I want a remote-controlled 8 x 8 trial truck for my club's outdoor runs: eight driven wheels, crawling over rocks and ruts in dry weather. It's just one truck, for me. It has to look like a real heavy truck, with a flat-fronted two-seat cab, wipers, mirrors and a V8 whose pistons move as it drives. The rules want it built around the LEGO Technic and System grid (8 mm pitch, 4.8 mm holes and studs). I already have eight 94.8 x 44 mm balloon tyres, so use those. The club handsets are infrared, 38 kHz, four channels, and they have to reach it from any side. Supply is 9 V from ordinary AA cells.

Keep it within 600 mm long, 260 mm wide with the wheels turned, 280 mm high and 3.5 kg. It carries no load. It should climb 30 degrees, do at least 0.12 m/s while pulling, and turn round in a lane 2 m wide. Steering from lock to lock should take under 4 s and hold its setting. Any single wheel needs 25 mm of up-and-down travel. Standing on the flat, I want 35 mm under the frame between the axles and 20 mm under everything else. If a wheel jams between two rocks at full throttle, nothing may break.

I build by hand at home, with glue, a soldering iron, a small vice and a screwdriver. A prototype shop makes whatever I can't buy, but I won't pay for a mould or a die. The bill for parts should stay around 1,200 euros. I also want to get at the cells without unplugging anything.

# The design

**What the trial asks of the truck**

At the 3.5 kg limit, a 30 degree slope pulls back with 3.5 · 9.81 · 0.5 = 17.2 N. On a 47.4 mm tyre radius that is 0.81 N m over all wheels. The other hard cases are one wheel on a rock, one wheel jammed at full throttle, and a nose that drops onto a ledge.

**Design decisions**

1. **Half-axles that swing about one straight shaft.** Rigid axles would break the lengthwise drive into jointed, sliding pieces at all four axles. Parallel arms need two joints a wheel, sixteen in all. Here each wheel's arm hangs on the main shaft itself, so its mitre gears stay in mesh as it swings. Only the four steered wheels need a universal joint. The price is camber that changes with travel. Mitre pairs of 12 and 20 teeth nest at each axle, one driven from the front and one from behind, so both wheels turn the same way.

2. **Stops at 8 degrees up and 15 down.** With the wheel 84 mm out and 16 mm below the shaft, that gives about 12 mm up and 21 mm down. Posts on the arm meet the frame rails, so the shock absorbers never take the final blow of a bump.

3. **Drop gears in the hubs.** An 8:24 pair lifts the frame by 16 mm. Without it the frame would clear the ground by 27.5 mm, not 43.5, and miss the 35 mm target. It also cuts the torque in shafts and joints to a third.

4. **Two motors on one shaft.** Each bought gear motor gives 0.145 N m at 146 rpm. Through 12:20 and 8:24 (5:1) and four meshes of 95 %, two give 2 · 0.145 · 5 · 0.815 = 1.18 N m against 0.81. One would give 0.59 and fail. Without the 12:20 stage, two would give 0.79 and just fail. Wheel speed is 29 rpm, or 0.145 m/s. There are no differentials, so a wheel in the air costs no pull; the tyres scrub in turns instead.

5. **A slip clutch in every hub.** Both motors stalled against one wheel would put 2 · 0.40 · 5/3 · 0.86 = 1.1 N m through a joint whose lugs bear an estimated 0.6. The large hub gear therefore slips at about 0.25 N m, which is 5.3 N at the tyre. Four gripping wheels need 4.3 N each on the slope; a clutch at the low 0.22 N m gives 4.6, so its spring arms have to be tuned by test.

6. **An aluminium main shaft.** Climbing puts 0.15 N m into each half. In acetal the end pinions would lag by about 75 degrees; in 6061-T6 it is 3. With four clutches slipping, 0.37 N m gives 370 · 1.8 / 14.8 = 45 MPa in shear, or 60 with the tightest clutches, against about 160 at yield.

7. **Two steered axles at a ratio of two thirds.** The truck turns about a line through the middle of the rear pair. Axles 1 and 2 lie 316 and 212 mm ahead of it, a ratio of 0.67. Pinions of 12 and 8 teeth on one shaft move two racks to match. Axle 1 reaches 28 degrees inside and 24 outside.

8. **A worm to hold the steering.** Its lead angle of 7 degrees lies below the friction angle, so it cannot be driven back. At 24:1 the motor's 0.036 N m becomes roughly 0.35 after losses, against an estimated need of 0.07. A ninth clutch guards the gears at full lock. Lock to lock takes 2.9 s.

9. **Rockers that share load between neighbours.** A rocker joins the two arms on each side of a pair, so one wheel rises as the other falls. A bell crank springs the rocker against a level shock absorber inside the frame. The front springs are 4.3 N/mm for the cab's weight and the rear ones 1.3. Cranks and rockers turn on steel shoulder pins.

10. **Long rails and upright bulkheads.** Rails at four heights on each side take nine bulkheads, whose pins are printed on. At each height a front and a rear rail, of 26 or 29 holes, end at the motor mounts, where side panels and beams tie the two halves together. Rows of lapped short beams would need a second layer all along.

11. **Catalogue elements first.** The price aim decides this: most of the short beams, pins, shafts, spur gears and bricks are bought. The rest is made to order. The cover is folded 1.2 mm PET sheet, since a print of 374 x 202 mm would cost far more.

12. **Cab and engine.** The cab floor lies 110 mm above ground, which leaves 170 mm under the height limit; the cab takes 136. It is 24 studs wide, 192 mm, with a flat front, two seats, three wipers and two mirrors. Gears climb from the main shaft to the engine's cam shaft, and cams with 1.5 mm of throw move eight pistons by 3 mm.

13. **Two receivers that look up.** Each sensor sits under a dome that passes infrared, above the cover. Their outputs are joined, so both decoders obey whichever sensor sees the handset. Six AA cells feed them through a resettable fuse that holds 1.6 A; running takes 2 · 0.55 + 0.31 = 1.41 A. At 45 °C it holds only about 1.2 A, so a larger one has to be chosen.

**How the pieces are made**

- **PA12, sintered from powder:** the printed pieces that bear load or snap. Pieces lie so that pins, arms and rods bend along the layers; gears stand on their axes. No draft is needed, but closed pockets need a way out for the powder.
- **Resin prints:** cab bricks, lamps, seat backs, cams and pistons, for a smooth face.
- **Main shaft:** extruded or milled cross section, sawn and anodised.
- **Pivot pins:** turned from stainless 303 in one chucking, with a knurled tail.
- **Springs:** coiled from stainless 304 wire.
- **Cover:** PET cut by laser and folded hot, in two halves glued to a strap.
- **Boards:** FR4, with bought sensors and keyed connectors. Fuse, switches, decoders and motor bridges aren't in the model yet; their circuit must be drawn before release.
- **Bought:** motors, cells, contacts, screws and stock elements. The tyres are at hand.

**Leads**

All motors are fixed to the frame, so no lead crosses a moving joint. Seven clips on the deck frames lead the wires round the battery lid.

**Order of assembly**

1. Pin bulkheads and racks between the rails.
2. Build each half-axle aside and push it into place.
3. Slide the main shaft in from the rear, through gears, pinions and keepers.
4. Fit steering shafts and drive motors, then close the tail block.
5. Add shock absorbers, cranks, rockers and links, then the worm, steering motor and deck frames.
6. Add engine, nose, hub cradles and wheels.
7. Build the cab and slide it onto its bearers.
8. Fit receivers, battery box and leads, and check the wheels' direction.
9. Lay the cover on and push in six pegs.

For new cells, pull the pegs, lift the cover and undo two screws. The battery lid covers the cells alone, so every plug stays in. The switch is reached through a side hatch.

**Check against the brief**

| Target | Verdict |
|---|---|
| 600 x 260 x 280 mm | Met: 530 x 232 x 247; about 236 wide at full lock |
| 3.5 kg | Estimated 3.0; to be weighed |
| 30 degree slope | Torque met, 1.18 against 0.81 N m; grip (friction of 0.58) to be tested |
| 0.12 m/s pulling | 0.145 at rated torque with 9 V at the motors; with cells that sag under load, to be tested |
| 2 m lane | About 1.8 m from the steering angles; scrub widens it, to be tested |
| Steering under 4 s, holding | 2.9 s by calculation at 9 V; sagging cells and holding to be tested |
| 25 mm travel at a single wheel | Met: 33 mm. If both wheels of a pair hang, the shock absorber stops them after about 12 |
| 35 mm under frame, 20 elsewhere | Met with level arms: 43.5 and 27.7. Once the nylon has crept, an estimated 37 and 23, to be tested |
| Jammed wheel | To be tested |
| Infrared, 38 kHz, four channels, from any side | 38 kHz sensors are chosen; the channels wait for the circuit. From ahead, the 247 mm cab hides the 161 mm domes except through its windows: to be tested, with a roof sensor as the remedy |
| 9 V from AA cells | Met: six cells |
| Technic and System grid | 8 mm pitch met; printed holes of 4.9 mm and studs of 4.88 to be tried on stock elements |
| Home tools | Joints are pressed, snapped, glued, soldered or screwed; press fits to be tried in the vice |
| Cells without unplugging | Met |
| Pistons that move | Cams push them out by 3 mm; they fall back by their weight alone, to be tested |
| No mould or die | Missed so far, by the main shaft alone: it is drawn as a length of extruded cross section, and one extruded to order takes a die. Before release a source has to be found for a ready-made extrusion, or for a shaft milled from 6061-T6 rod, which adds to the bill; whether so thin a shaft stays straight in milling has to be tried. The model doesn't settle this yet |
| 1,200 euros | Not costed, so quotes are needed before release; stock elements, sheet cover and the lack of tooling for all but the main shaft serve it |

**Weak spots still open**

- Prints may scatter by 0.3 mm, while friction fits rest on 0.06 to 0.08. Print a test piece first and fit by hand.
- Clutch torque follows friction: an estimated 0.22 to 0.33 N m.
- Creep may use up half of the front arms' upward travel; stiffer arms or rockers have to be worked out.
- On a hot day the shock absorbers' margin against buckling nearly vanishes: an estimated 47 N at 45 °C against 45. Rod and sleeve need a stiffer material.
- A wiper bends if it is caught hard; it needs a thicker rod.

design.py (build123d, millimetres) builds the pieces and their assembly, and ends with product, the parts list, where each made piece names the folder of its shop programs. Its other words: bodies: what moves as one, the first standing still; joins: how the copies of a body hold; joints: a tree, each at 0 in the pose drawn; stops: copies that meet at the end of a range; loops: pins that close a linkage; couples: gears, screws, belts and cables; followers: pushed along until they touch; rolls: how it runs on the floor; springs: their two ends; cables: drawn only; order: each copy with the way it comes from, and how far; show: about six seconds of the product at work; along: threaded on before the wire is fixed; limbs: a latch, tab or flap that bends as part of its piece; yearly: how many are made in a year; spec: the ratings, loads, sizes and flows of such a product; drives: what moves each axis. Part 1 of 4:

FILE: design.py
import math
from collections import defaultdict
from contextlib import contextmanager
from functools import cache
from itertools import accumulate

from build123d import *

# The building system (LEGO Technic and System). Printed pieces have its sizes wherever they meet a stock element
U = 8  # pitch of holes and studs
GAP = 0.1  # each element stays this far inside its grid space
THICK, WIDE = 7.8, 7.4  # a beam along and across its holes
HOLE, COUNTERBORE, COUNTERBORE_DEPTH = 4.9, 6, 0.8  # a counterbore of 6.2 leaves too thin a rim
RING, POCKET_WIDE, POCKET_DEPTH = 7, 5, 2.9  # the pockets between a beam's holes
EDGE_BAR = 7  # bar with cross holes: a pin's lips catch behind it
FRICTION_PIN, PIVOT_PIN, PIN_LIP, PIN_BORE, PIN_COLLAR = 4.96, 4.7, 5.5, 3, 5.7
PIN_SLOT, PIN_SLOT_DEPTH = 1.2, 5.5
LIP_ACROSS, LIP_LAND, LIP_LONG, LIP_LEAD = 4.8, 0.2, 0.7, 40  # a lip stands out only the way its legs bend: closed, it is round and passes the hole
STUB_SLOT, STUB_SLOT_DEPTH = 1.8, 7  # the solid legs of a printed-on pin bend with 2.1 % of strain
SHAFT, RIB, GRIP, SLIDING = 4.7, 1.8, 0.08, 0.2  # cross shaft, and how much tighter a gripping hole is, or wider a sliding one
BUSH, KEEPER_SLIT, LEAD_IN = 7.2, 1, 0.5
BALL, BALL_NECK, BALL_ROOT, SOCKET, LINK_RING, LINK_THICK = 5.9, 3.6, 4.6, 6.1, 8, 2.4
PLATE, BRICK = 3.2, 9.6
STUD, STUD_HIGH, STUD_SEAT, BRICK_TOP = 4.88, 1.7, 4.8, 1.4
TUBE, TUBE_BORE, BRICK_RIB = 6.5, 4.6, 1.2
BAR, STUD_BORE, SPIGOT = 3.2, 2.8, 2.8  # thin rods; a hollow stud's bore, which leaves a wall of 1, and how far a rod goes in
SIDE_HOLE_Z = 5.8  # cross hole of a brick, above its foot

# Gears, all module 1
PRESSURE_ANGLE, ADDENDUM, DEDENDUM, BACKLASH = 20, 0.85, 1.1, 0.24
GEAR_FACE, WIDE_FACE = 3.8, 7  # the wide teeth take the stalled motors
MITRE = {12: (4.4, 9.8, 7.1), 20: (8.4, 11.9, 11.4)}  # teeth: front and back from the apex, radius
MITRE_SEAT, MITRE_NOSE, MITRE_HUB, MITRE_SHOULDER = 11.9, 5.6, 6.8, 9.2
WORM_PITCH_R, WORM_LONG, WORM_PLAY = 4, 15.8, 0.6
CLUTCH_R, CLUTCH_WEB, CLUTCH_PLAY, CLUTCH_NOTCHES = 8.6, 1.2, 0.2, 12
CLUTCH_ARM, CLUTCH_REACH, CLUTCH_NOSE, CLUTCH_FLANK = 1.5, 75, 0.4, 28

# Wheels: balloon tyre 94.8 x 44 on a rim 56 x 34
TYRE_R, TYRE_WIDE, TYRE_WALL, TREAD_DEPTH, TREAD_BLOCKS, TREAD_GROOVE = 47.4, 44, 2.5, 2.4, 22, 3.4
TYRE_CROWN, BEAD_R = 5.2, 25.6  # the beads are stretched 2 % onto the rim
TREAD_ROW, TREAD_CHANNEL = 11, 1.8  # four rows of blocks, each half a pitch on from the next, with a channel between them
RIM_R, RIM_WIDE, RIM_SEAT_R, RIM_BORE_R, RIM_LIP = 28, 34, 26.2, 23.6, 1.4
RIM_STEP, HUB_DISH = (25, 3), (11, 0.8)  # radius and depth of the step in the flange, and of the recess in the hub
HUB_R, HUB_INNER, HUB_OUTER, SPOKES, SPOKE_WIDE = 12, -3.9, 8, 6, 9

# Running gear; levels are heights above the main shaft
AXLES = (184, 80, -80, -184)
DROP = 2 * U  # hub gears 8:24
SHAFT_Z = TYRE_R + DROP
KINGPIN_Y, WHEEL_Y = 52, 84
RAIL_Y, DECK_Y = 3 * U, 8 * U
LOW, MID, TOP, DECK = -2 * U, 2 * U, 5 * U, 7 * U
BAY, WEB = 3 * U, 11  # from an axle to its bulkheads, and the width of their upright
NOSE_X, TAIL_X, MOUNT_X = 232, AXLES[3] - BAY, U
ARM_EYES, ARM_BAR_Y, ARM_BLOCK_Y, ARM_BALL_X = (14, -18), 16, 36, 12
EYE_R, CUP_R = (5.2, 4), (4.25, 5.85)  # one eye runs on the pinion's hub, the other on the shaft
THIN = 3.8  # half-width lugs and cheeks
ARM_LUG_Z, HUB_LUG_Z = 8, 12
CHEEKS, HUB_TOP, HUB_BOTTOM, HUB_BRIDGE, RIM_PLAY = (14, 26), 6.9, -31.5, 1.7, 0.8
STEERED_CRADLE, FIXED_CRADLE = (U, 2 * U), (6.5, 2.5 * U)  # a hub's uprights: outboard of the kingpin, and ahead of and behind the axle
CRADLE_LEVELS, WING_GAP = (0, -DROP, -DROP - 2 * U), 7  # the cross shafts through the uprights; room for the joint between the wings
SKID_LEG, SKID_ANGLE = 3 * U, 53
YOKE_R, YOKE_NECK_R, YOKE_GAP, YOKE_LUG, YOKE_ROOT, YOKE_LONG = 5.3, 4.4, 3.1, 4.6, 5.6, 11.9  # the lugs bear 0.6 N m, and the clutch passes 0.1
TRUNNION, TRUNNION_REACH, TRUNNION_CATCH, SPIDER_PIN = 2, 4.6, 0.35, 10
IDLER_LEVEL, MOTOR_LEVEL = 22, TOP
MAIN_PHASE = 45  # both sizes of mitre gear mesh with the half shafts upright

# Steering
STEERING_ARM, RACK_BACK, RACK_BALL_Y, TRACK_ROD = 3 * U, 4 * U, 21, 32
RACK_TRAVEL, RACK_GUIDE, RACK_SLOT = 10.4, 36, (26.4, 5.2)
PINIONS = (12, 8)  # axle 2 follows axle 1 at two thirds
STEER_POSE = -66
WORM_X, WORM_RATIO = 144, 24

# Suspension
SWING, BUMP = 15, 8  # degrees at which an arm's stops meet the rails, down and up; the tyre is then still clear of skirt and cab
STOP_POST = 5
ROCKER_Y, ROCKER_LEVEL, ROCKER_HALF = 5 * U, 3 * U, 8 * U
ROCKER_DEEP, ROCKER_FLANGE, ROCKER_WEB, ROCKER_POCKETS = BRICK, 2.2, 2, ((6, 21), (23, 38), (40, 55))  # 4 MPa under the standing truck
PIVOT_HEAD, PIVOT_SHOULDER, PIVOT_TAIL, PIVOT_PLAY, PIVOT_BOSS = (7.6, 1.2), (5.6, 7.6), 6.6, 0.2, 10.4  # diameter and length
CRANK_X, CRANK_REACH, SHOCK_LEVEL = 112, 20, 4 * U
LINK = math.hypot(ROCKER_Y - ARM_BLOCK_Y, ROCKER_LEVEL)
SHOCK_LONG, SHOCK_SEAT, SHOCK_ROD, SHOCK_IN, SHOCK_OUT = CRANK_X - MOUNT_X, 6, 58, 5, 4  # strokes from the level truck, in and out
SHOCK_SHANK = 6  # solid and square: rod and sleeve are a strut that must not bow under the spring
SPRING_OUTER, SPRING_FITTED = 7.8, 36
SPRING_FREE = {"Front": 42.5, "Rear": 40.6}  # still seated when the shock absorber is right out; the front ones also take up the linkage's play and give
SPRINGS = {"Front": (1.1, 10), "Rear": (0.9, 13)}  # wire and coils: 4.3 and 1.3 N/mm; the standing truck asks 20 N under the cab and 6 N behind

# Motors
DRIVE_MOTOR_D, STEERING_MOTOR_D, MOTOR_LONG, MOTOR_OUTPUT = 36, 23.6, 48, 8

# Dummy engine
ENGINE_LEVEL, BANK_ANGLE, BANK_R, CAM_D, CAM_THROW = 78, 25, 20, 12, 1.5
CYLINDERS, PISTON_LONG = (-U, 0, U, 2 * U), 20  # from the axle
PUSHROD = (1.6, BAR, 8.3)  # diameter at tip and root, and length
PISTON_COLLAR = (PIN_LIP, 0.7)  # at the top of its stroke it stands 0.4 under the floor of the bank's counterbore
ENGINE_GEARS = (24, 24, 24, 8)  # from the main shaft up to the lay shaft
*ENGINE_IDLERS, LAY_LEVEL = accumulate((below + above) // 2 for below, above in zip(ENGINE_GEARS, ENGINE_GEARS[1:]))
CAM_GEARS = (8, 20)
END_PLATE_LEVEL, END_PLATE_LEG, END_PLATE_BEND = ENGINE_LEVEL + 10, 2 * U, 53
STACK_X = AXLES[0] - 2 * U  # the stacked beams behind the cab begin here

# Cab: 12 x 24 studs
CAB_X, CAB_Z, CAB_STUDS = 196, SHAFT_Z + TOP + 7, 12
BEARER_LONG, BEARER_HIGH, BEARER_PINS = 8, 11.2, (216, 232)
CORNER_PLATES, CORNER_PROUD, CORNER_R = 12, 5.6, 8
LAMP_D, LAMP_DEEP, LENS_D = 16, 4.4, 13
WIPER_LONG, WIPER_RISE, WIPER_PROUD = 48, 4.6, 2.2
ROOF_Z, PILLAR_LEAN = 39 * PLATE + SIDE_HOLE_Z, 4
PILLAR_LONG = math.hypot(PILLAR_LEAN, 21 * PLATE)
MIRROR, MIRROR_OUT, MIRROR_DROP, MIRROR_RINGS = 2 * U, 12, 22, (1, 7, 9, 15)
SEAT_BACK, SEAT_LEAN, SEAT_LUG = (4, 6), 14, (9, 5.2)  # studs; degrees; the hinge lies this far below the middle of its plate, and behind it
POST_Y, POST_THICK, POST_FOOT, POST_PIN = 7.5 * U, 6, 24 * PLATE, 35 * PLATE + SIDE_HOLE_Z
GRILLE_SLOT = (29, 5)
WALL_SLOT = (3, 13, 3)  # in the rear corners: width, height, and its foot above the floor
WHEEL_D, WHEEL_RIM, WHEEL_HUB, COLUMN_RISE, COLUMN_LONG, COLUMN_LEAN = 38, 3.8, 4, 5.7, 18, 20
LEVER_LONG, KNOB = 14, 7.6

# Cover: two folded sheets of yellow plastic
COVER_REAR, COVER_SEAM, COVER_FRONT, COVER_HALF, COVER_TOP, SKIRT = -220, 22, 154, 101.2, 154.5, 50
SHEET, FOLD_R, GUSSET, STRAP = 1.2, 1.2, 25, (30, 190)
GUSSET_FOOT, GUSSET_DROP = 4, 1.4  # the fold needs a flange, and a notch at its top
PEG_X, SPARE_PEG_X, PEG_HOLE, PEG_HEAD = (WORM_X, 48, -64), -160, 5.6, 9.5
PEG_RAMP, PEG_SLOT_DEPTH = 35, 7.5  # the back of the lip is a ramp, so about 12 N pull a peg out
PEG_SAG = 3  # the pegs lie this far under the middle of the deck
TOP_HOLES, TAIL_HOLES, SMALL_HOLE = ((-203, 92), (-187, 92)), (33, 29), 4.5  # (x, y); y and depth under the top
RECEIVER_X, RECEIVER_Y, RECEIVER_SLOT = -104, 61, (33, 16.5)
HATCH_X, HATCH, HATCH_SHEET, HATCH_STRIP, HATCH_WINDOW = -15.5, (55, 47), 0.5, 6, (45, 28)

# Receivers and battery box
WALL, BOARD = 1.5, 1.6
RECEIVER_HALF, RECEIVER_BACK, RECEIVER_FRONT, RECEIVER_STEP = 17.5, -9.5, 29, 19
RECEIVER_HIGH = COVER_TOP - SHEET - SHAFT_Z - DECK - THICK / 2
RECEIVER_BOARD, RECEIVER_BOARD_Y, RECEIVER_BOARD_Z, BOARD_SCREWS = (30, 30), 11.25, 9, ((-12.5, -12.5), (12.5, -12.5))
SENSOR, SENSOR_LENS, SENSOR_Y, SENSOR_SUNK, SENSOR_PITCH, SENSOR_LEG = (5, 7, 2.8), 2, 1, 1.2, 2.54, 0.5  # Minicast case
CHANNEL_AT, CHANNEL_WINDOW = (-10, 3.7), (6, 4.6)  # the channel switch on the board
SCREW, SCREW_HEAD, SCREW_HOLE, PILOT, BOSS, SHORT_SCREW, LONG_SCREW = 2.2, 4.2, 2.5, 1.7, 5, 6.5, 9.5  # pan-head screws for plastics
DOME_LONG, DOME_WIDE, DOME_HIGH = 17, 15, 7.5
SOCKET_PITCH, SOCKET_ENDS, SOCKET_WIDE, SOCKET_HIGH = 2.5, 4.9, 5.8, 10  # JST XH
RECEIVER_SOCKETS, RECEIVER_WAYS = ((-10, 11), (0, 11), (10, 11)), (2, 3, 2)  # drive motor, supply, steering motor
CELL_D, CELL_LONG, CELL_PITCH, CELLS = 14.3, 50.3, 15.8, 6  # IEC LR6 (AA)
BOX_X, BOX_HALF, BOX_HIGH, BOX_END, CONTACT = -U, 29, 18, 27, 0.4
POWER_BOARD, POWER_BOARD_Z, POWER_SCREWS = (52, 21), 8, ((-22.5, -7), (22.5, -7))
POWER_SOCKETS, POWER_WAYS, SWITCH_AT = ((-18, 5.5), (0, 5.5), (18, 5.5)), (3, 3, 4), (0, -7)
WIRE, WIRE_BEND, WIRE_PITCH, LOOM_Z = 1.2, 4.2, 1.3, 148.8  # 0.35 mm2 stranded wire, and the level on which it arches over the plugs
CLIP_FLOOR, CLIP_HIGH, CLIP_THICK = 2, 11, 5.8


# ---------------------------------------------------------------- features that many elements share
STANDING = (Align.CENTER, Align.CENTER, Align.MIN)


def prism(outline, half=THICK / 2):
    """An outline of the XY plane, carried that far to each side."""
    with BuildPart() as body:
        extrude(outline, amount=half, both=True)
    return body.part


@cache
def window(long, wide):
    with BuildSketch() as outline:
        Rectangle(long, wide)
    return prism(outline.sketch)


@cache
def pin_hole():
    """The system's hole along Z, with a counterbore at each end."""
    seat = THICK / 2 - COUNTERBORE_DEPTH
    half = [(HOLE / 2, seat), (COUNTERBORE / 2, seat), (COUNTERBORE / 2, THICK / 2), (0, THICK / 2)]
    with BuildPart() as hole:
        with BuildSketch(Plane.XZ):
            Polygon(*[(r, -z) for r, z in half[::-1]], *half, align=None)
        revolve(axis=Axis.Z)
    return hole.part


@cache
def side_hole(length=EDGE_BAR):
    """A hole in an edge, from a face at z = 0 inward to -Z."""
    with BuildPart() as hole:
        with BuildSketch(Plane.XZ):
            Polygon((0, 0.2), (COUNTERBORE / 2, 0.2), (COUNTERBORE / 2, -COUNTERBORE_DEPTH), (HOLE / 2, -COUNTERBORE_DEPTH),
                    (HOLE / 2, -length - 0.2), (0, -length - 0.2), align=None)
        revolve(axis=Axis.Z)
    return hole.part


@cache
def cross(less=0.0):
    """Section of a cross shaft; less makes it a hole that grips."""
    with BuildSketch() as section:
        Rectangle(2 * SHAFT, RIB - less)
        Rectangle(RIB - less, 2 * SHAFT)
        Circle((SHAFT - less) / 2, mode=Mode.INTERSECT)
    return section.sketch


@cache
def cross_hole(half=THICK / 2):
    return prism(cross(GRIP), half)


@cache
def lip(ramp=0):
    """The catch at the end of a split pin, from its holding face at z = 0 to its tip; the legs bend along X. With a ramp on its back it can be pulled out."""
    with BuildPart() as catch:
        for start, long, taper in ((0, LIP_LAND, 0), (LIP_LAND, LIP_LONG - LIP_LAND, LIP_LEAD), *([(0, -LIP_LONG, ramp)] if ramp else [])):
            with BuildSketch(Plane.XY.offset(start)):
                SlotOverall(PIN_LIP, LIP_ACROSS)
            extrude(amount=long, taper=taper)
    return catch.part


def on_end(x, way=1):
    """Place of a lip whose tip lies at x, on a pin that points that way along X."""
    return Plane((x - way * LIP_LONG, 0, 0), x_dir=(0, 1, 0), z_dir=(way, 0, 0))


@cache
def bearing_hole(half=THICK / 2):
    """A shaft's hole along Z, with a lead-in at each end."""
    side = [(HOLE / 2, half - LEAD_IN), (HOLE / 2 + LEAD_IN, half), (0, half)]
    with BuildPart() as hole:
        with BuildSketch(Plane.XZ):
            Polygon(*[(r, -z) for r, z in side[::-1]], *side, align=None)
        revolve(axis=Axis.Z)
    return hole.part


@cache
def funnels(low, high):
    """The lead-ins of a cross hole that runs along Z between two faces."""
    with BuildPart() as cones:
        with Locations(Plane((0, 0, low), z_dir=(0, 0, 1)), Plane((0, 0, high), z_dir=(0, 0, -1))):
            Cone(SHAFT / 2 + 0.35, RIB / 2 - GAP, 1, align=STANDING)
    return cones.part


@cache
def pin_stub(diameter=FRICTION_PIN):
    """A split pin that is one with its element, along +X from its grid face."""
    with BuildPart() as stub:
        with BuildSketch(Plane.YZ.offset(-0.5)):
            Circle(diameter / 2)
        extrude(amount=U - GAP - LIP_LONG + 0.5)
        with Locations(on_end(U - GAP)):
            add(lip())
        with Locations((U, 0)):
            Box(2 * STUB_SLOT_DEPTH, STUB_SLOT, U, mode=Mode.SUBTRACT)
    return stub.part


@cache
def ball_stud(neck=4.5):
    """A ball at the origin, on a neck that runs to -Z."""
    with BuildPart() as stud:
        Sphere(BALL / 2)
        with BuildSketch(Plane.XZ):
            Polygon((0, 0), (0, -neck), (BALL_ROOT / 2, -neck), (BALL_NECK / 2, 0.4 - BALL / 2), (BALL_NECK / 2, 0), align=None)
        revolve(axis=Axis.Z)
    return stud.part


@cache
def pocket():
    """The pockets between two holes of a beam."""
    with BuildSketch() as outline:
        Rectangle(U / 3, POCKET_WIDE)
        with GridLocations(U, 0, 2, 1):
            Circle(RING / 2, mode=Mode.SUBTRACT)
    with BuildPart() as room:
        extrude(outline.sketch.moved(Pos(0, 0, THICK / 2)), amount=-POCKET_DEPTH)
        mirror(about=Plane.XY)
    return room.part


def bar(start, end, wide=WIDE, half=THICK / 2):
    """A bar with round ends between two points of the XY plane."""
    (x0, y0), (x1, y1) = start, end
    with BuildSketch() as outline:
        with Locations(((x0 + x1) / 2, (y0 + y1) / 2)):
            SlotCenterToCenter(math.dist(start, end), wide, rotation=math.degrees(math.atan2(y1 - y0, x1 - x0)))
    return prism(outline.sketch, half)


def slab(corners, half=THICK / 2):
    """A flat polygon."""
    with BuildSketch() as outline:
        Polygon(*corners, align=None)
    return prism(outline.sketch, half)


def block(x0, x1, y0, y1, half=THICK / 2):
    return slab([(x0, y0), (x1, y0), (x1, y1), (x0, y1)], half)


def row(count):
    """Grid places of count holes or studs about the middle."""
    return [(k - (count - 1) / 2) * U for k in range(count)]


# ---------------------------------------------------------------- beams, pins and shafts
def make_beam(holes):
    with BuildPart() as beam:
        add(bar((row(holes)[0], 0), (row(holes)[-1], 0)))
        with GridLocations(U, 0, holes, 1):
            add(pin_hole(), mode=Mode.SUBTRACT)
        with GridLocations(U, 0, holes - 1, 1):
            add(pocket(), mode=Mode.SUBTRACT)
    return beam.part


def make_bent_beam(*corners, holes=None):
    """A beam along a line of corners that lie whole pitches apart, with its holes along Z."""
    legs = [(Vector(a), Vector(b), round(math.dist(a, b) / U)) for a, b in zip(corners, corners[1:])]
    with BuildPart() as beam:
        for a, b in zip(corners, corners[1:]):
            add(bar(a, b))
        with Locations(*[corners[0], *[a + (b - a) * (k / count) for a, b, count in legs for k in range(1, count + 1)]][:holes]):
            add(pin_hole(), mode=Mode.SUBTRACT)
    return beam.part


def make_liftarm(thick):
    """Three pitches long, round-ended, with a cross hole at each end and a round one between them."""
    with BuildPart() as liftarm:
        add(bar((-U, 0), (U, 0), half=thick / 2))
        with GridLocations(2 * U, 0, 2, 1):
            add(cross_hole(), mode=Mode.SUBTRACT)
        Cylinder(HOLE / 2, thick, mode=Mode.SUBTRACT)
    return liftarm.part


def make_cross_block():
    """A cross hole along Z at the origin, and one pitch along X a pin hole square to it."""
    with BuildPart() as connector:
        with BuildSketch():
            Circle(WIDE / 2)
            Rectangle(U / 2, WIDE, align=(Align.MIN, Align.CENTER))
        extrude(amount=THICK / 2, both=True)
        with BuildSketch(Plane.XZ):
            with Locations((U, 0)):
                Circle(WIDE / 2)
                Rectangle(U / 2, WIDE, align=(Align.MAX, Align.CENTER))
        extrude(amount=THICK / 2, both=True)
        add(cross_hole(), mode=Mode.SUBTRACT)
        with Locations(Plane.XZ.shift_origin((U, 0, 0))):
            add(pin_hole(), mode=Mode.SUBTRACT)
    return connector.part


def make_connector():
    """An eye with a cross hole along Z, on a round barrel that takes a pin from +X."""
    with BuildPart() as connector:
        Cylinder(WIDE / 2, THICK)
        with BuildSketch(Plane.YZ):
            Circle(BUSH / 2)
        extrude(amount=U + THICK / 2)
        add(cross_hole(), mode=Mode.SUBTRACT)
        with Locations(Plane.YZ.offset(U)):
            add(pin_hole(), mode=Mode.SUBTRACT)
        with Locations((U / 2 + 0.4, 0)):
            Box(1, 2, U, mode=Mode.SUBTRACT)  # lets the powder out
    return connector.part


def make_pin(holes=1):
    """Along X, the collar at the origin; the +X end goes through that many beams."""
    long, short = holes * U - GAP, GAP - U
    with BuildPart() as pin:
        with BuildSketch(Plane.YZ.offset(short + LIP_LONG)):
            Circle(FRICTION_PIN / 2)
        extrude(amount=long - short - 2 * LIP_LONG)
        Cylinder(PIN_COLLAR / 2, 2 * COUNTERBORE_DEPTH, rotation=(0, 90, 0))
        with Locations(on_end(long), on_end(short, -1)):
            add(lip())
        Cylinder(PIN_BORE / 2, 2 * long, rotation=(0, 90, 0), mode=Mode.SUBTRACT)
        with Locations((long + GAP, 0), (short - GAP, 0)):
            Box(2 * PIN_SLOT_DEPTH, PIN_SLOT, U, mode=Mode.SUBTRACT)
    return pin.part


def make_kingpin(diameter=PIVOT_PIN):
    """Split pin through two thin lugs: the head ends at z = 0, the diameter is that in the first lug, and the lip catches behind the second."""
    catch = THICK + 2 * GAP
    tip = catch + LIP_LONG
    with BuildPart() as pin:
        with BuildSketch(Plane.XZ):
            Polygon((0, 1), (PIN_COLLAR / 2, 1), (PIN_COLLAR / 2, 0), (diameter / 2, 0), (diameter / 2, -THIN - 2 * GAP), (FRICTION_PIN / 2, -THIN - 0.5),
                    (FRICTION_PIN / 2, -catch), (0, -catch), align=None)
        revolve(axis=Axis.Z)
        with Locations(Plane((0, 0, -catch), x_dir=(0, 1, 0), z_dir=(0, 0, -1))):
            add(lip())
        with Locations((0, 0, -tip)):
            Cylinder(PIN_BORE / 2, tip + 1, align=STANDING, mode=Mode.SUBTRACT)
            Box(U, PIN_SLOT, 2 * PIN_SLOT_DEPTH, mode=Mode.SUBTRACT)
    return pin.part


def pivot_outline():
    """Half section of a pivot pin as (radius, z), from its head to its tip; the shoulder bears on z = 0."""
    (head, head_high), (shoulder, long) = PIVOT_HEAD, PIVOT_SHOULDER
    return [(0, long + head_high), (head / 2 - 0.3, long + head_high), (head / 2, long + head_high - 0.3), (head / 2, long), (shoulder / 2, long), (shoulder / 2, 0),
            (FRICTION_PIN / 2, 0), (FRICTION_PIN / 2, LEAD_IN - PIVOT_TAIL), (FRICTION_PIN / 2 - 0.3, -PIVOT_TAIL), (0, -PIVOT_TAIL)]


def make_pivot_pin():
    """Steel shoulder pin: its knurled tail is pressed into the system's hole, and a lever turns on the shoulder."""
    with BuildPart() as pin:
        with BuildSketch(Plane.XZ):
            Polygon(*pivot_outline(), align=None)
        revolve(axis=Axis.Z)
    return pin.part


@cache
def pivot_hole(half, both=True):
    """Runs on a pivot pin; the head lies sunk in the +Z face, or in either."""
    seat, bore, head = PIVOT_SHOULDER[1] - COUNTERBORE_DEPTH - U + THICK / 2 - GAP, (PIVOT_SHOULDER[0] + PIVOT_PLAY) / 2, PIVOT_HEAD[0] / 2 + 2 * GAP
    side = [(bore, seat), (head, seat), (head, half), (0, half)]
    back = side if both else [(bore, half - 0.3), (bore + 0.3, half), (0, half)]
    with BuildPart() as hole:
        with BuildSketch(Plane.XZ):
            Polygon(*[(r, -z) for r, z in back[::-1]], *side, align=None)
        revolve(axis=Axis.Z)
    return hole.part


def make_shaft(length):
    """Cross shaft along X, length in pitches."""
    half = length * U / 2 - GAP
    with BuildPart() as shaft:
        extrude(Plane.YZ * cross(), amount=half, both=True)
        with BuildSketch():
            Polygon((-half, 0), (half, 0), (half, SHAFT / 2 - 0.5), (half - 1, SHAFT / 2 + 0.5), (1 - half, SHAFT / 2 + 0.5), (-half, SHAFT / 2 - 0.5), align=None)
        revolve(axis=Axis.X, mode=Mode.INTERSECT)
    return shaft.part


def make_main_shaft():
    """A length of extruded cross section along X. It yields at 1.4 N m; the clutches of four wedged wheels pass 0.37."""
    with BuildPart() as shaft:
        extrude(Plane.YZ * cross(), amount=(NOSE_X - TAIL_X) / 2 - GAP, both=True)
    return shaft.part


def make_bush(length=1, grip=GRIP):
    half = length * U / 2 - GAP
    with BuildPart() as bush:
        with BuildSketch():
            Circle(BUSH / 2)
        extrude(amount=half, both=True)
        extrude(cross(grip), amount=half, both=True, mode=Mode.SUBTRACT)
        add(funnels(-half, half), mode=Mode.SUBTRACT)
    return bush.part


def make_keeper():
    """A slit bush: it springs open, so the main shaft slides through it with a finger's force."""
    with BuildPart() as keeper:
        add(make_bush())
        with Locations((BUSH / 2, 0)):
            Box(BUSH, KEEPER_SLIT, U, mode=Mode.SUBTRACT)
    return keeper.part


def make_wire_clip():
    """A fork on a pin that points along +X; its slot nips a stack of wires."""
    slot = WIRE / 2 - GAP / 2
    with BuildPart() as clip:
        add(block(-CLIP_HIGH, 0, -WIDE / 2 + 0.6, WIDE / 2 - 0.6, CLIP_THICK / 2))
        add(pin_stub())
        with BuildSketch():
            half = [(-CLIP_FLOOR, slot), (1 - CLIP_HIGH, slot), (-CLIP_HIGH - 1, slot + 1.6)]
            Polygon(*half, *[(x, -y) for x, y in half[::-1]], align=None)
        extrude(amount=CLIP_THICK, both=True, mode=Mode.SUBTRACT)
    return clip.part


def peg_lug(x, z):
    """A sleeve that carries an end bar's hole off its middle; x is the bar's outer face."""
    with BuildPart() as lug:
        with BuildSketch(Plane.YZ.offset(x - GAP / 2)):
            with Locations((0, z / 2)):
                SlotCenterToCenter(abs(z), WIDE - 0.2, rotation=90)
        extrude(amount=GAP - EDGE_BAR)
    return lug.part


def make_deck_frame():
    """Open frame of 5 x 9 pitches: upright holes in its sides, lengthwise ones in its ends."""
    end, side = 4.5 * U - GAP, 2 * U
    with BuildPart() as frame:
        for way in (1, -1):
            add(block(-end, end, way * side - WIDE / 2, way * side + WIDE / 2))
            add(block(*sorted((way * end, way * (end - EDGE_BAR))), -side, side))
        with GridLocations(U, 2 * side, 9, 2):
            add(pin_hole(), mode=Mode.SUBTRACT)
        add(peg_lug(end, -PEG_SAG))
        with Locations(*[Plane((way * end, y, -PEG_SAG if way > 0 and not y else 0), z_dir=(way, 0, 0)) for way in (1, -1) for y in row(3)]):
            add(side_hole(), mode=Mode.SUBTRACT)
    return frame.part


def make_outrigger(hand):
    """A deck frame without its +Y side, to stay behind the cover's gusset; the -X end is pinned to a rail."""
    end, side = 4.5 * U - GAP, 2 * U
    with BuildPart() as frame:
        add(block(-end, end, -side - WIDE / 2, -side + WIDE / 2))
        add(block(-end, EDGE_BAR - end, -side, U + WIDE / 2))
        add(block(end - EDGE_BAR, end, -side, WIDE / 2))
        with Locations(*[(x, -side) for x in row(9)]):
            add(pin_hole(), mode=Mode.SUBTRACT)
        add(peg_lug(end, hand * PEG_SAG))
        with Locations(*[Plane((end, y, z), z_dir=(1, 0, 0)) for y, z in ((-U, 0), (0, hand * PEG_SAG))]):
            add(side_hole(), mode=Mode.SUBTRACT)
        with Locations(*[Plane((-end, y, 0), z_dir=(1, 0, 0)) for y in row(3)]):
            Cylinder(HOLE / 2, 2 * U, mode=Mode.SUBTRACT)
            Cylinder(COUNTERBORE / 2, 2 * COUNTERBORE_DEPTH, mode=Mode.SUBTRACT)
    return frame.part


PANEL_SKIN, PANEL_RIBS, PANEL_RIB, PANEL_DISH = 2.8, (-7, 7), (1.4, 0.4), (8.6, 1.4)
PANEL_GROOVE = (1.6, 1.1)  # width, and the skin over it: room for the lips of pins behind the edge holes


def make_panel():
    """Flat panel of 5 x 11 pitches with holes in all four edges and through its corners."""
    end, side, top = 5.5 * U - GAP, 2.5 * U - GAP, THICK / 2
    with BuildPart() as panel:
        add(block(-end, end, -side, side))
        with BuildSketch(Plane.XY.offset(-top)):
            Rectangle(2 * (end - EDGE_BAR), 2 * (side - EDGE_BAR))
            with GridLocations(8 * U, 4 * U, 2, 2):
                Circle(U / 2 + 0.2, mode=Mode.SUBTRACT)
        extrude(amount=THICK - PANEL_SKIN, mode=Mode.SUBTRACT)
        with BuildSketch(Plane.XY.offset(-top)):
            with GridLocations(0, 2 * (side - EDGE_BAR) - PANEL_GROOVE[0], 1, 2):
                Rectangle(7 * U - 1.2, PANEL_GROOVE[0])
            with GridLocations(2 * (end - EDGE_BAR) - PANEL_GROOVE[0], 0, 2, 1):
                Rectangle(PANEL_GROOVE[0], 3 * U - 1.2)
        extrude(amount=THICK - PANEL_GROOVE[1], mode=Mode.SUBTRACT)
        with BuildSketch(Plane.YZ.offset(end - EDGE_BAR), Plane.YZ.offset(-end - 1)):  # the end bars are round at their tips, like beams
            Rectangle(2 * side + 2, THICK + 2)
            RectangleRounded(2 * side - 0.2, THICK, top - 0.2, mode=Mode.SUBTRACT)
        extrude(amount=EDGE_BAR + 1, mode=Mode.SUBTRACT)
        with GridLocations(8 * U, 4 * U, 2, 2):
            add(pin_hole(), mode=Mode.SUBTRACT)
            with Locations((0, 0, top - PANEL_DISH[1] / 2)):
                Cone(COUNTERBORE / 2 + GAP, PANEL_DISH[0] / 2, PANEL_DISH[1], mode=Mode.SUBTRACT)
        with Locations(*[Plane((way * end, y, 0), z_dir=(way, 0, 0)) for way in (1, -1) for y in row(5)]):
            add(side_hole(), mode=Mode.SUBTRACT)
        with Locations(*[Plane((x, way * side, 0), z_dir=(0, way, 0)) for way in (1, -1) for x in row(7)]):
            add(side_hole(), mode=Mode.SUBTRACT)
        with BuildSketch(Plane.XY.offset(top)):
            with Locations(*[(0, y) for y in PANEL_RIBS]):
                SlotOverall(9 * U, PANEL_RIB[0])
        extrude(amount=PANEL_RIB[1], taper=30)
    return panel.part


# ---------------------------------------------------------------- backbone
def bulkhead(levels, shafts, pivots=(), cup=True):
    """An upright web with a hole for each shaft, and cross bars, each ending in two pins for the rails; X is across the truck, Y up.

    The cup on its +Z face seats the eye of a half-axle until the main shaft comes.
    """
    side = RAIL_Y - U / 2
    with BuildPart() as part:
        add(block(-WEB / 2, WEB / 2, LOW, max(levels)))
        for level in (*levels, *pivots):
            add(block(GAP - side, side - GAP, level - WIDE / 2, level + WIDE / 2))
        if cup:
            with BuildSketch():
                Circle(CUP_R[1])
                with Locations((U, 0)):
                    Rectangle(2 * U, 2 * U, mode=Mode.SUBTRACT)
            extrude(amount=THICK / 2 + THIN)
            with Locations((0, 0, THICK / 2)):
                Cylinder(CUP_R[0], THIN, align=STANDING, mode=Mode.SUBTRACT)
        with Locations(*[(0, level) for level in (0, *shafts)]):
            add(bearing_hole(), mode=Mode.SUBTRACT)
        for level in (*levels, *pivots):
            with Locations((0, level)), PolarLocations(side, 2):
                add(make_shaft(1.6).moved(Pos(5.6, 0)) if level in pivots else pin_stub())
    return part.part


def make_low_bulkhead():
    return bulkhead((LOW, MID), (MID,))


def make_tall_bulkhead():
    return bulkhead((LOW, MID, TOP, DECK), (MID, TOP))


def make_motor_mount():
    with BuildPart() as mount:
        add(bulkhead((LOW, MID, TOP, DECK), (IDLER_LEVEL, MOTOR_LEVEL), pivots=(SHOCK_LEVEL,), cup=False))
        with Locations((U, MOTOR_LEVEL), (-U, MOTOR_LEVEL)):
            add(pin_hole(), mode=Mode.SUBTRACT)
    return mount.part


def make_engine_bulkhead():
    """A tall bulkhead whose head carries the cam shaft, a pin for each cylinder bank, and two for the end plate."""
    banks = [Pos(0, ENGINE_LEVEL) * Rot(0, 0, 90 - side * (90 - BANK_ANGLE)) for side in (1, -1)]
    seat = BANK_R - U / 2 - GAP
    with BuildPart() as part:
        add(make_tall_bulkhead())
        add(block(-WEB / 2, WEB / 2, DECK + WIDE / 2, END_PLATE_LEVEL))
        add(bar((-U, END_PLATE_LEVEL), (U, END_PLATE_LEVEL)))
        add(block(-U, U, ENGINE_LEVEL, END_PLATE_LEVEL))
        with Locations(*banks):
            add(block(0, seat, -WIDE / 2, WIDE / 2))
        with Locations(*[bank * Pos(BANK_R - U, 0) * Rot(0, 90, 0) for bank in banks], (-U, END_PLATE_LEVEL), (U, END_PLATE_LEVEL)):
            add(pin_hole(), mode=Mode.SUBTRACT)
        with Locations(*[bank * Pos(BANK_R - U - THICK / 2 + COUNTERBORE_DEPTH / 2, 0) for bank in banks]):
            Box(COUNTERBORE_DEPTH, 2, U, mode=Mode.SUBTRACT)  # lets the powder out
        with Locations(*[(0, level) for level in (*ENGINE_IDLERS, LAY_LEVEL, ENGINE_LEVEL)]):
            add(bearing_hole(), mode=Mode.SUBTRACT)
    return part.part


def make_end_plate():
    """An arch of seven holes in front of the engine; Y is up."""
    bend = math.radians(END_PLATE_BEND)
    foot = (U + END_PLATE_LEG * math.cos(bend), -END_PLATE_LEG * math.sin(bend))
    return make_bent_beam((-foot[0], foot[1]), (-U, 0), (U, 0), foot)


def make_nose_post():
    """Upright of the nose, X up and Y forward: two cross holes and a pin hole lie across the truck, and two holes face forward."""
    with BuildPart() as post:
        add(bar((LOW, 0), (MID, 0)))
        add(block(-U - WIDE / 2, WIDE / 2, -THICK / 2, THICK / 2))
        with Locations((LOW, 0), (U, 0)):
            add(cross_hole(), mode=Mode.SUBTRACT)
        with Locations((MID, 0)):
            add(pin_hole(), mode=Mode.SUBTRACT)
        with Locations(*[Plane.XZ.shift_origin((level, 0, 0)) for level in (-U, 0)]):
            add(pin_hole(), mode=Mode.SUBTRACT)
    return post.part


def make_skid():
    """A bent beam of the nose, X up and Y forward. Its leg slants back under the backbone, and its top hole faces forward."""
    lean = math.radians(SKID_ANGLE)
    with BuildPart() as skid:
        add(make_bent_beam((LOW - SKID_LEG * math.cos(lean), -SKID_LEG * math.sin(lean)), (LOW, 0), (MID, 0), holes=-1))
        with BuildSketch(Plane.XZ):
            with Locations((MID, 0)):
                Circle(WIDE / 2)
        extrude(amount=THICK / 2, both=True)
        with Locations(Plane.XZ.shift_origin((MID, 0, 0))):
            add(pin_hole(), mode=Mode.SUBTRACT)
    return skid.part


def make_tail_post():
    """Middle beam of the tail block: where the others have a hole, it carries the main shaft's end."""
    places = row((DECK - LOW) // U + 1)
    bearing = places[-LOW // U]
    with BuildPart() as post:
        add(bar((places[0], 0), (places[-1], 0)))
        ties = [bearing + level for level in (LOW, MID, TOP, DECK)]
        with Locations(*[(x, 0) for x in places if x not in (bearing, *ties)]):
            add(pin_hole(), mode=Mode.SUBTRACT)
        with Locations(*[(x, 0) for x in ties]):
            add(cross_hole(), mode=Mode.SUBTRACT)
        with Locations(Plane((bearing, WIDE / 2, 0), z_dir=(0, 1, 0))):
            add(side_hole(WIDE - 1.4), mode=Mode.SUBTRACT)
    return post.part


# ---------------------------------------------------------------- gears
def flank_angle(teeth, radius):
    """Half the angle that an involute tooth takes up at that radius."""
    involute = lambda a: math.tan(a) - a
    base = teeth / 2 * math.cos(math.radians(PRESSURE_ANGLE))
    return (math.pi - BACKLASH) / 2 / teeth + involute(math.radians(PRESSURE_ANGLE)) - involute(math.acos(min(base / radius, 1)))


def toothed(teeth, flank):
    """A gear's outline from three (radius, half angle) points of a flank, root first; a tooth lies on +X."""
    at = lambda r, a: (r * math.cos(a), r * math.sin(a))
    step, (root, _, tip) = 2 * math.pi / teeth, flank
    with BuildSketch() as outline:
        with BuildLine():
            for a in (k * step for k in range(teeth)):
                ThreePointArc(*[at(r, a - half) for r, half in flank])
                Line(at(tip[0], a - tip[1]), at(tip[0], a + tip[1]))
                ThreePointArc(*[at(r, a + half) for r, half in flank[::-1]])
                Line(at(root[0], a + root[1]), at(root[0], a + step - root[1]))
        make_face()
    return outline.sketch


def spur_outline(teeth):
    return toothed(teeth, [(r, flank_angle(teeth, r)) for r in (teeth / 2 - DEDENDUM, teeth / 2, teeth / 2 + ADDENDUM)])


def make_spur_gear(teeth, face=GEAR_FACE, grip=GRIP):
    with BuildPart() as gear:
        extrude(spur_outline(teeth), amount=(THICK if teeth < 16 else face) / 2, both=True)
        if teeth > 16:
            add(make_bush(1, grip))
            with PolarLocations(teeth / 4 + 1, 4 if face < WIDE_FACE else 6, 45):
                Cylinder(teeth / 10, THICK, mode=Mode.SUBTRACT)
        extrude(cross(grip), amount=THICK, both=True, mode=Mode.SUBTRACT)
        if teeth > 8:
            add(funnels(-THICK / 2, THICK / 2), mode=Mode.SUBTRACT)
    return gear.part


def detent(tip):
    """A wedge that points along +X."""
    half = 1 / math.tan(math.radians(CLUTCH_FLANK))
    with BuildSketch() as wedge:
        Polygon((tip, 0), (tip - 1, half), (tip - 1, -half), align=None)
    return wedge.sketch


def make_clutch_ring():
    """A toothed cup that runs on the shaft; the hub's noses click over its notches at full lock, or when a wheel is wedged."""
    with BuildPart() as ring:
        extrude(spur_outline(24), amount=GEAR_FACE / 2, both=True)
        with BuildSketch():
            Circle(CLUTCH_R + 2)
        extrude(amount=THICK / 2, both=True)
        with BuildSketch(Plane.XY.offset(THICK / 2)):
            Circle(CLUTCH_R)
            with PolarLocations(0, CLUTCH_NOTCHES, CLUTCH_REACH):
                add(detent(CLUTCH_R + CLUTCH_NOSE + CLUTCH_PLAY))
        extrude(amount=CLUTCH_WEB - THICK, mode=Mode.SUBTRACT)
        Cylinder(HOLE / 2, THICK, mode=Mode.SUBTRACT)
    return ring.part


def make_clutch_hub():
    """Two spokes, each with a curved spring arm to either side that ends in a nose: it slips alike both ways."""
    outer, half = CLUTCH_R - CLUTCH_PLAY, (THICK - CLUTCH_WEB - GAP) / 2
    with BuildPart() as hub:
        with BuildSketch():
            Circle(outer)
            Circle(outer - CLUTCH_ARM, mode=Mode.SUBTRACT)
            Rectangle(2 * outer - CLUTCH_ARM, 3.6)
            for angle in (CLUTCH_REACH, -CLUTCH_REACH):
                with PolarLocations(0, 2, angle):
                    add(detent(CLUTCH_R + CLUTCH_NOSE))
            with PolarLocations(outer, 2, 90):
                Rectangle(4, 1.2, mode=Mode.SUBTRACT)
            Circle(BUSH / 2 + 0.4)
            add(cross(GRIP), mode=Mode.SUBTRACT)
        extrude(amount=half, both=True)
        add(funnels(-half, half), mode=Mode.SUBTRACT)
    return hub.part


def make_mitre_gear(teeth, pinion=False):
    """The apex of its pitch cone is the origin. A pinion slides on the main shaft, and its long hub runs in the eye of its arm."""
    front, back, radius = MITRE[teeth]
    cone = teeth / 2 * math.sqrt(2)
    flank = [(math.tan(math.pi / 4 + math.atan(rise / cone)), flank_angle(2 * cone, cone + rise) * math.sqrt(2)) for rise in (-DEDENDUM, 0, ADDENDUM)]
    with BuildPart() as gear:
        loft([Pos(0, 0, z) * toothed(teeth, [(z * r, half) for r, half in flank]) for z in (front - 1.2, back)], ruled=True)
        with BuildSketch(Plane.XZ):
            Polygon((0, front), (front * 0.78, front), (front * 0.78 + 1, front - 1), (radius, front - 1), (radius, back), (0, back), align=None)
        revolve(axis=Axis.Z, mode=Mode.INTERSECT)
        start = min(MITRE_NOSE, back - 1)
        with Locations((0, 0, (start + MITRE_SEAT) / 2)):
            Cylinder(MITRE_HUB / 2, MITRE_SEAT - start)
        end = ARM_EYES[0] + THIN / 2 if pinion else MITRE_SEAT
        if pinion:
            with BuildSketch(Plane.XZ):
                Polygon((0, back - 1), (MITRE_SHOULDER / 2, back - 1), (MITRE_SHOULDER / 2, MITRE_SEAT), (MITRE_HUB / 2, MITRE_SEAT), (MITRE_HUB / 2, end - 0.3),
                        (MITRE_HUB / 2 - 0.3, end), (0, end), align=None)
            revolve(axis=Axis.Z)
        extrude(cross(-SLIDING if pinion else GRIP), amount=2 * U, mode=Mode.SUBTRACT)
        add(funnels(min(front, start), end), mode=Mode.SUBTRACT)
    return gear.part


def rack_tooth(thickness):
    """Straight-sided tooth as (along, above the pitch line)."""
    lean = math.tan(math.radians(PRESSURE_ANGLE))
    return [(way * (thickness / 2 - rise * lean), rise) for way, rise in ((-1, -DEDENDUM - GAP), (1, -DEDENDUM - GAP), (1, ADDENDUM), (-1, ADDENDUM))]


def make_worm():  # one start, right hand, lead pi
    with BuildLine() as turn:
        Helix(math.pi, math.pi, WORM_PITCH_R)
    with BuildPart() as thread:
        with BuildSketch(Plane.XZ):
            Polygon(*[(WORM_PITCH_R + rise, along) for along, rise in rack_tooth(math.pi / 2 - WORM_PLAY + BACKLASH)][::-1], align=None)
        sweep(path=turn.line, is_frenet=True)
    with BuildPart() as worm:
        Cylinder(WORM_PITCH_R - DEDENDUM + 0.05, WORM_LONG, rotation=(0, 0, 90))
        for k in range(-2, 2):
            add(thread.part.moved(Pos(0, 0, k * math.pi)))
        extrude(cross(GRIP), amount=WORM_LONG, both=True, mode=Mode.SUBTRACT)
    return worm.part


def make_rack(pinion):
    """Straddles the main shaft and slides in the lower rails; X is across the truck, Y up."""
    pitch_line, post = MID - pinion / 2, RACK_SLOT[0] / 2 + 2.8
    foot = RAIL_Y - THICK / 2 - RACK_TRAVEL * pinion / PINIONS[0]
    gaps = 4 if pinion > 8 else 3
    with BuildPart() as rack:
        add(block(-post, post, -7.5, pitch_line - DEDENDUM))
        add(block(-RACK_BALL_Y - 2.5, RACK_BALL_Y + 2.5, -8, -4.5, THICK / 2 - 1))
        add(block(-foot, foot, LOW - 3, -7, THIN / 2 + 0.6))
        with BuildSketch():
            with Locations(*[((k + 0.5) * math.pi, pitch_line) for k in range(-gaps - 1, gaps + 1)]):
                Polygon(*rack_tooth((math.pi - BACKLASH) / 2), align=None)
        extrude(amount=THICK / 2 - 1, both=True)
        add(window(*RACK_SLOT), mode=Mode.SUBTRACT)
        with Locations((0, -10.5)):
            add(window(2 * foot - 6, 4), mode=Mode.SUBTRACT)
        for way in (1, -1):
            with BuildSketch(Plane.XY.offset(way * THICK / 2)):
                with Locations((0, (RACK_SLOT[1] / 2 + pitch_line - DEDENDUM) / 2)):
                    Rectangle(2 * post - 4, pitch_line - DEDENDUM - RACK_SLOT[1] / 2 - 3.2)
                with Locations((0, -5)):
                    Rectangle(2 * post - 4, 1.8)
            extrude(amount=-way * POCKET_DEPTH, mode=Mode.SUBTRACT)
        extrude(Plane.YZ * Pos(LOW, 0) * cross(), amount=RACK_GUIDE, both=True)
        with Locations(*[Plane((way * RACK_BALL_Y, 0, 0), z_dir=(0, 1, 0)) for way in (1, -1)]):
            add(ball_stud(5))
    return rack.part


# ---------------------------------------------------------------- half-axles
def arm_eye(x, radius):
    """One of the two plates by which an arm hangs on the main shaft."""
    with BuildPart() as eye:
        with BuildSketch(Plane.YZ.offset(x)):
            Circle(radius)
            Rectangle(ARM_BAR_Y, THICK, align=(Align.MIN, Align.CENTER))
        extrude(amount=THIN, both=True)
        add(block(x - THIN / 2, x + THIN / 2, -U, ARM_BAR_Y + 1, radius + 1), mode=Mode.INTERSECT)
    return eye.part


def stop_post(x):
    """Stands between the rails: its top lies flat on the upper one at full bump, its foot on the lower one when the wheel hangs."""
    with BuildPart() as post:
        with BuildSketch():
            with Locations((x, RAIL_Y)):
                Circle(STOP_POST / 2)
        extrude(amount=MID, both=True)
        for angle, rail in ((BUMP, MID - WIDE / 2), (-SWING, LOW + WIDE / 2)):
            with Locations(Rot(-angle, 0, 0) * Pos(x, RAIL_Y, rail + math.copysign(U, rail))):
                Box(2 * U, 3 * U, 2 * U, mode=Mode.SUBTRACT)
    return post.part

def make_swing_arm():
    """Swings about X on the main shaft; the half shaft runs along +Y to the kingpin."""
    half, near, far = THICK / 2, ARM_BAR_Y + THICK / 2, ARM_BLOCK_Y - THICK / 2
    with BuildPart() as arm:
        for x, radius in zip(ARM_EYES, EYE_R):
            add(arm_eye(x, radius))
        with Locations(Plane.YZ.offset(ARM_EYES[0])):
            Cylinder(MITRE_HUB / 2 + GAP, 2 * THIN, mode=Mode.SUBTRACT)
        with Locations(Plane.YZ.offset(ARM_EYES[1])):
            add(bearing_hole(THIN / 2), mode=Mode.SUBTRACT)
        add(block(ARM_EYES[1] - THIN / 2, ARM_EYES[0] + THIN / 2, ARM_BAR_Y - half, near))
        add(block(-U, U, far, ARM_BLOCK_Y + half))
        for way, x in zip((1, -1), ARM_EYES):
            root, tip = Vector(x - way * 0.6, near - 2.2), Vector(way * (U - 2.4), far + 1)
            add(bar((root.X, root.Y), (tip.X, tip.Y), THIN))
            add(stop_post(root.X + (tip.X - root.X) * (RAIL_Y - root.Y) / (tip.Y - root.Y)))
        with Locations((-U, ARM_BAR_Y), (U, ARM_BAR_Y)):
            add(pin_hole(), mode=Mode.SUBTRACT)
        with Locations((-U - 6.5, ARM_BAR_Y), (-5.2, ARM_BLOCK_Y), (5.2, ARM_BLOCK_Y)):
            add(window(2, 4), mode=Mode.SUBTRACT)
        add(block(-WIDE / 2, WIDE / 2, ARM_BLOCK_Y - 0.4, ARM_BLOCK_Y + half - 0.2, ARM_LUG_Z + 1))
        for way in (1, -1):
            with BuildSketch(Plane.XY.offset(way * (ARM_LUG_Z - THIN / 2))):
                with Locations((0, (ARM_BLOCK_Y + THIN + KINGPIN_Y) / 2)):
                    SlotCenterToCenter(KINGPIN_Y - ARM_BLOCK_Y - THIN, WIDE + 0.2, rotation=90)
            extrude(amount=way * THIN)
            with Locations(*[Plane((0, y, way * ARM_LUG_Z), z_dir=(0, 0, way)) for y in (KINGPIN_Y, KINGPIN_Y - U)]):
                Cylinder(HOLE / 2, THIN, mode=Mode.SUBTRACT)
            with Locations(Plane((way * ARM_BALL_X, ARM_BLOCK_Y, 0), z_dir=(way, 0, 0))):
                add(ball_stud())
        with Locations(Plane((0, KINGPIN_Y / 2, 0), z_dir=(0, 1, 0))):
            Cylinder(HOLE / 2, KINGPIN_Y, mode=Mode.SUBTRACT)
    return arm.part


def hub_carrier(top_hole, cradle):
    """Two cheeks for the drop gears, two lugs, and a sleeve and two wings for the uprights; X runs outward from the kingpin, Y is up."""
    out, flank = cradle[0], cradle[1] - U / 2 - GAP
    inner, outer, lug = CHEEKS[0] - THIN / 2, CHEEKS[1] + THIN / 2, WIDE / 2
    under, over = HUB_LUG_Z - THIN / 2, HUB_LUG_Z + THIN / 2
    with BuildPart() as carrier:
        for x in CHEEKS:
            add(block(x - THIN / 2, x + THIN / 2, HUB_BOTTOM, HUB_TOP))
        add(block(inner + 1, outer - 1, HUB_TOP - HUB_BRIDGE, HUB_TOP))
        add(block(inner + 1, outer - 1, HUB_BOTTOM, HUB_BOTTOM + HUB_BRIDGE))
        add(block(-lug, inner + 1, -over, -under))
        add(block(top_hole - lug, lug + 1.6, under, over))
        add(slab([(lug + 0.6, under), (inner - 3, HUB_TOP - HUB_BRIDGE), (inner + 1, HUB_TOP - HUB_BRIDGE), (inner + 1, HUB_TOP), (lug + 1.6, over)]))
        wing = WHEEL_Y - KINGPIN_Y - RIM_WIDE / 2 - RIM_PLAY
        add(block(inner, wing, -WIDE / 2, WIDE / 2, flank))
        with BuildSketch(Plane.XY.offset(WING_GAP), Plane.XY.offset(-flank)):
            with Locations((out, 0)):
                Circle(WIDE / 2)
                Rectangle(wing - out, WIDE, align=(Align.MIN, Align.CENTER))
        extrude(amount=flank - WING_GAP)
        with BuildSketch(Plane.XY.offset(flank), Plane.XY.offset(-flank - U)):
            with Locations((out, 0)):
                add(cross())
        extrude(amount=U)
        with Locations((out, CRADLE_LEVELS[1])):
            Cylinder(WIDE / 2, 2 * flank)
            add(cross_hole(flank), mode=Mode.SUBTRACT)
        with Locations(Plane((0, -over, 0), z_dir=(0, -1, 0))):
            Cylinder(COUNTERBORE / 2 + GAP, U, align=STANDING, mode=Mode.SUBTRACT)
        with BuildSketch(Plane.YZ.offset(wing)):  # rounded where it reaches into the rim
            with Locations((-DROP, 0)):
                Circle(RIM_R)
                Circle(RIM_BORE_R - RIM_PLAY, mode=Mode.SUBTRACT)
        extrude(amount=outer - inner, mode=Mode.SUBTRACT)
        with Locations(*[Plane((sum(CHEEKS) / 2, y, 0), z_dir=(1, 0, 0)) for y in (0, -DROP)]):
            Cylinder(HOLE / 2, outer - inner, mode=Mode.SUBTRACT)
        with Locations(Plane((top_hole, HUB_LUG_Z, 0), z_dir=(0, 1, 0)), Plane((0, -HUB_LUG_Z, 0), z_dir=(0, 1, 0))):
            Cylinder(HOLE / 2, THIN + 0.2, mode=Mode.SUBTRACT)
    return carrier.part


def make_fixed_hub():
    return hub_carrier(-U, FIXED_CRADLE)


def make_knuckle(side):
    """The steering arm points to the rear: -Z on the left (1), +Z on the right (-1)."""
    with BuildPart() as knuckle:
        add(hub_carrier(0, STEERED_CRADLE))
        with Locations((0, -HUB_LUG_Z, THICK / 2)):
            Box(WIDE, THIN, STEERING_ARM, align=STANDING)
        with Locations(Plane((0, 0, STEERING_ARM), z_dir=(0, 1, 0))):
            add(ball_stud(5))
            with Locations((0, 0, -7.6)):
                Cone(BALL / 2, BALL_ROOT / 2, 6.4)
    return mirror(knuckle.part, Plane.XY) if side > 0 else knuckle.part


def make_yoke():
    """Half of a universal joint: its centre is the origin, its shaft runs along +Z, its eyes along X. A ramp in each lug leads a trunnion to the eye."""
    ramp = [(TRUNNION_REACH + GAP, -YOKE_LUG / 2), (TRUNNION_REACH - TRUNNION_CATCH, -TRUNNION / 2 - 0.4), (TRUNNION_REACH - TRUNNION_CATCH, 0)]
    with BuildPart() as yoke:
        with BuildSketch(Plane.YZ):
            Circle(YOKE_LUG / 2)
            Polygon((-YOKE_LUG / 2, 0), (YOKE_LUG / 2, 0), (YOKE_LUG / 2 + GAP, YOKE_ROOT), (-YOKE_LUG / 2 - GAP, YOKE_ROOT), align=None)
            Circle(TRUNNION / 2 + GAP, mode=Mode.SUBTRACT)
        extrude(amount=YOKE_R, both=True)
        with BuildSketch(Plane.XZ):
            Rectangle(2 * YOKE_GAP, 2 * U)
        extrude(amount=U, both=True, mode=Mode.SUBTRACT)
        Cylinder(YOKE_R - GAP, 2 * U, mode=Mode.INTERSECT)
        with BuildSketch(Plane.XZ):
            Polygon(*ramp, *[(-x, z) for x, z in ramp[::-1]], align=None)
        extrude(amount=TRUNNION / 2 + GAP / 2, both=True, mode=Mode.SUBTRACT)
        with BuildSketch(Plane.XZ):
            Polygon((0, YOKE_ROOT), (YOKE_R, YOKE_ROOT), (YOKE_R, YOKE_ROOT + 1.2), (YOKE_NECK_R, YOKE_ROOT + 3), (YOKE_NECK_R - GAP, YOKE_LONG), (0, YOKE_LONG), align=None)
        revolve(axis=Axis.Z)
        extrude(cross(GRIP), amount=2 * U, mode=Mode.SUBTRACT)
        add(funnels(YOKE_ROOT, YOKE_LONG), mode=Mode.SUBTRACT)
    return yoke.part


def make_spider():
    """Its trunnions snap into one yoke; a steel pin along X holds the other."""
    with BuildPart() as spider:
        Cylinder(YOKE_GAP - 0.15, TRUNNION + 1.8)
        Cylinder(TRUNNION / 2, 2 * TRUNNION_REACH, rotation=(90, 0, 0))
        ends = spider.edges().group_by(Axis.Y)
        chamfer(ends[0] + ends[-1], 0.15)
        Cylinder((TRUNNION - GRIP) / 2, U, rotation=(0, 90, 0), mode=Mode.SUBTRACT)
    return spider.part


def make_spider_pin():  # ISO 2338 2 x 10
    with BuildPart() as pin:
        Cylinder(TRUNNION / 2, SPIDER_PIN, align=STANDING)
    return pin.part


# ---------------------------------------------------------------- suspension
def make_link(length):
    """A socket at each end snaps onto a ball."""
    with BuildPart() as link:
        with BuildSketch():
            Rectangle(length, 3.6)
            with GridLocations(length, 0, 2, 1):
                Circle(LINK_RING / 2)
        extrude(amount=LINK_THICK / 2, both=True)
        with GridLocations(length, 0, 2, 1):
            Sphere(SOCKET / 2, mode=Mode.SUBTRACT)
    return link.part


def make_rocker():
    """Smooth-sided beam with a ball at each end; it tips about Z, and has pockets in its inner face between two flanges."""
    with BuildPart() as rocker:
        with BuildSketch():
            RectangleRounded(2 * (ROCKER_HALF - 4.6), ROCKER_DEEP, 2.4)
        extrude(amount=WIDE / 2, both=True)
        with BuildSketch():
            Circle(PIVOT_BOSS / 2)
        extrude(amount=WIDE / 2, both=True)
        with BuildSketch(Plane.XY.offset(-WIDE / 2)):
            for near, far in ROCKER_POCKETS:
                with GridLocations(near + far, 0, 2, 1):
                    RectangleRounded(far - near, ROCKER_DEEP - 2 * ROCKER_FLANGE, 1)
        extrude(amount=WIDE - ROCKER_WEB, mode=Mode.SUBTRACT)
        add(pivot_hole(WIDE / 2, both=False), mode=Mode.SUBTRACT)
        with Locations(*[Plane((way * ROCKER_HALF, 0, 0), z_dir=(way, 0, 0)) for way in (1, -1)]):
            add(ball_stud(5))
    return rocker.part
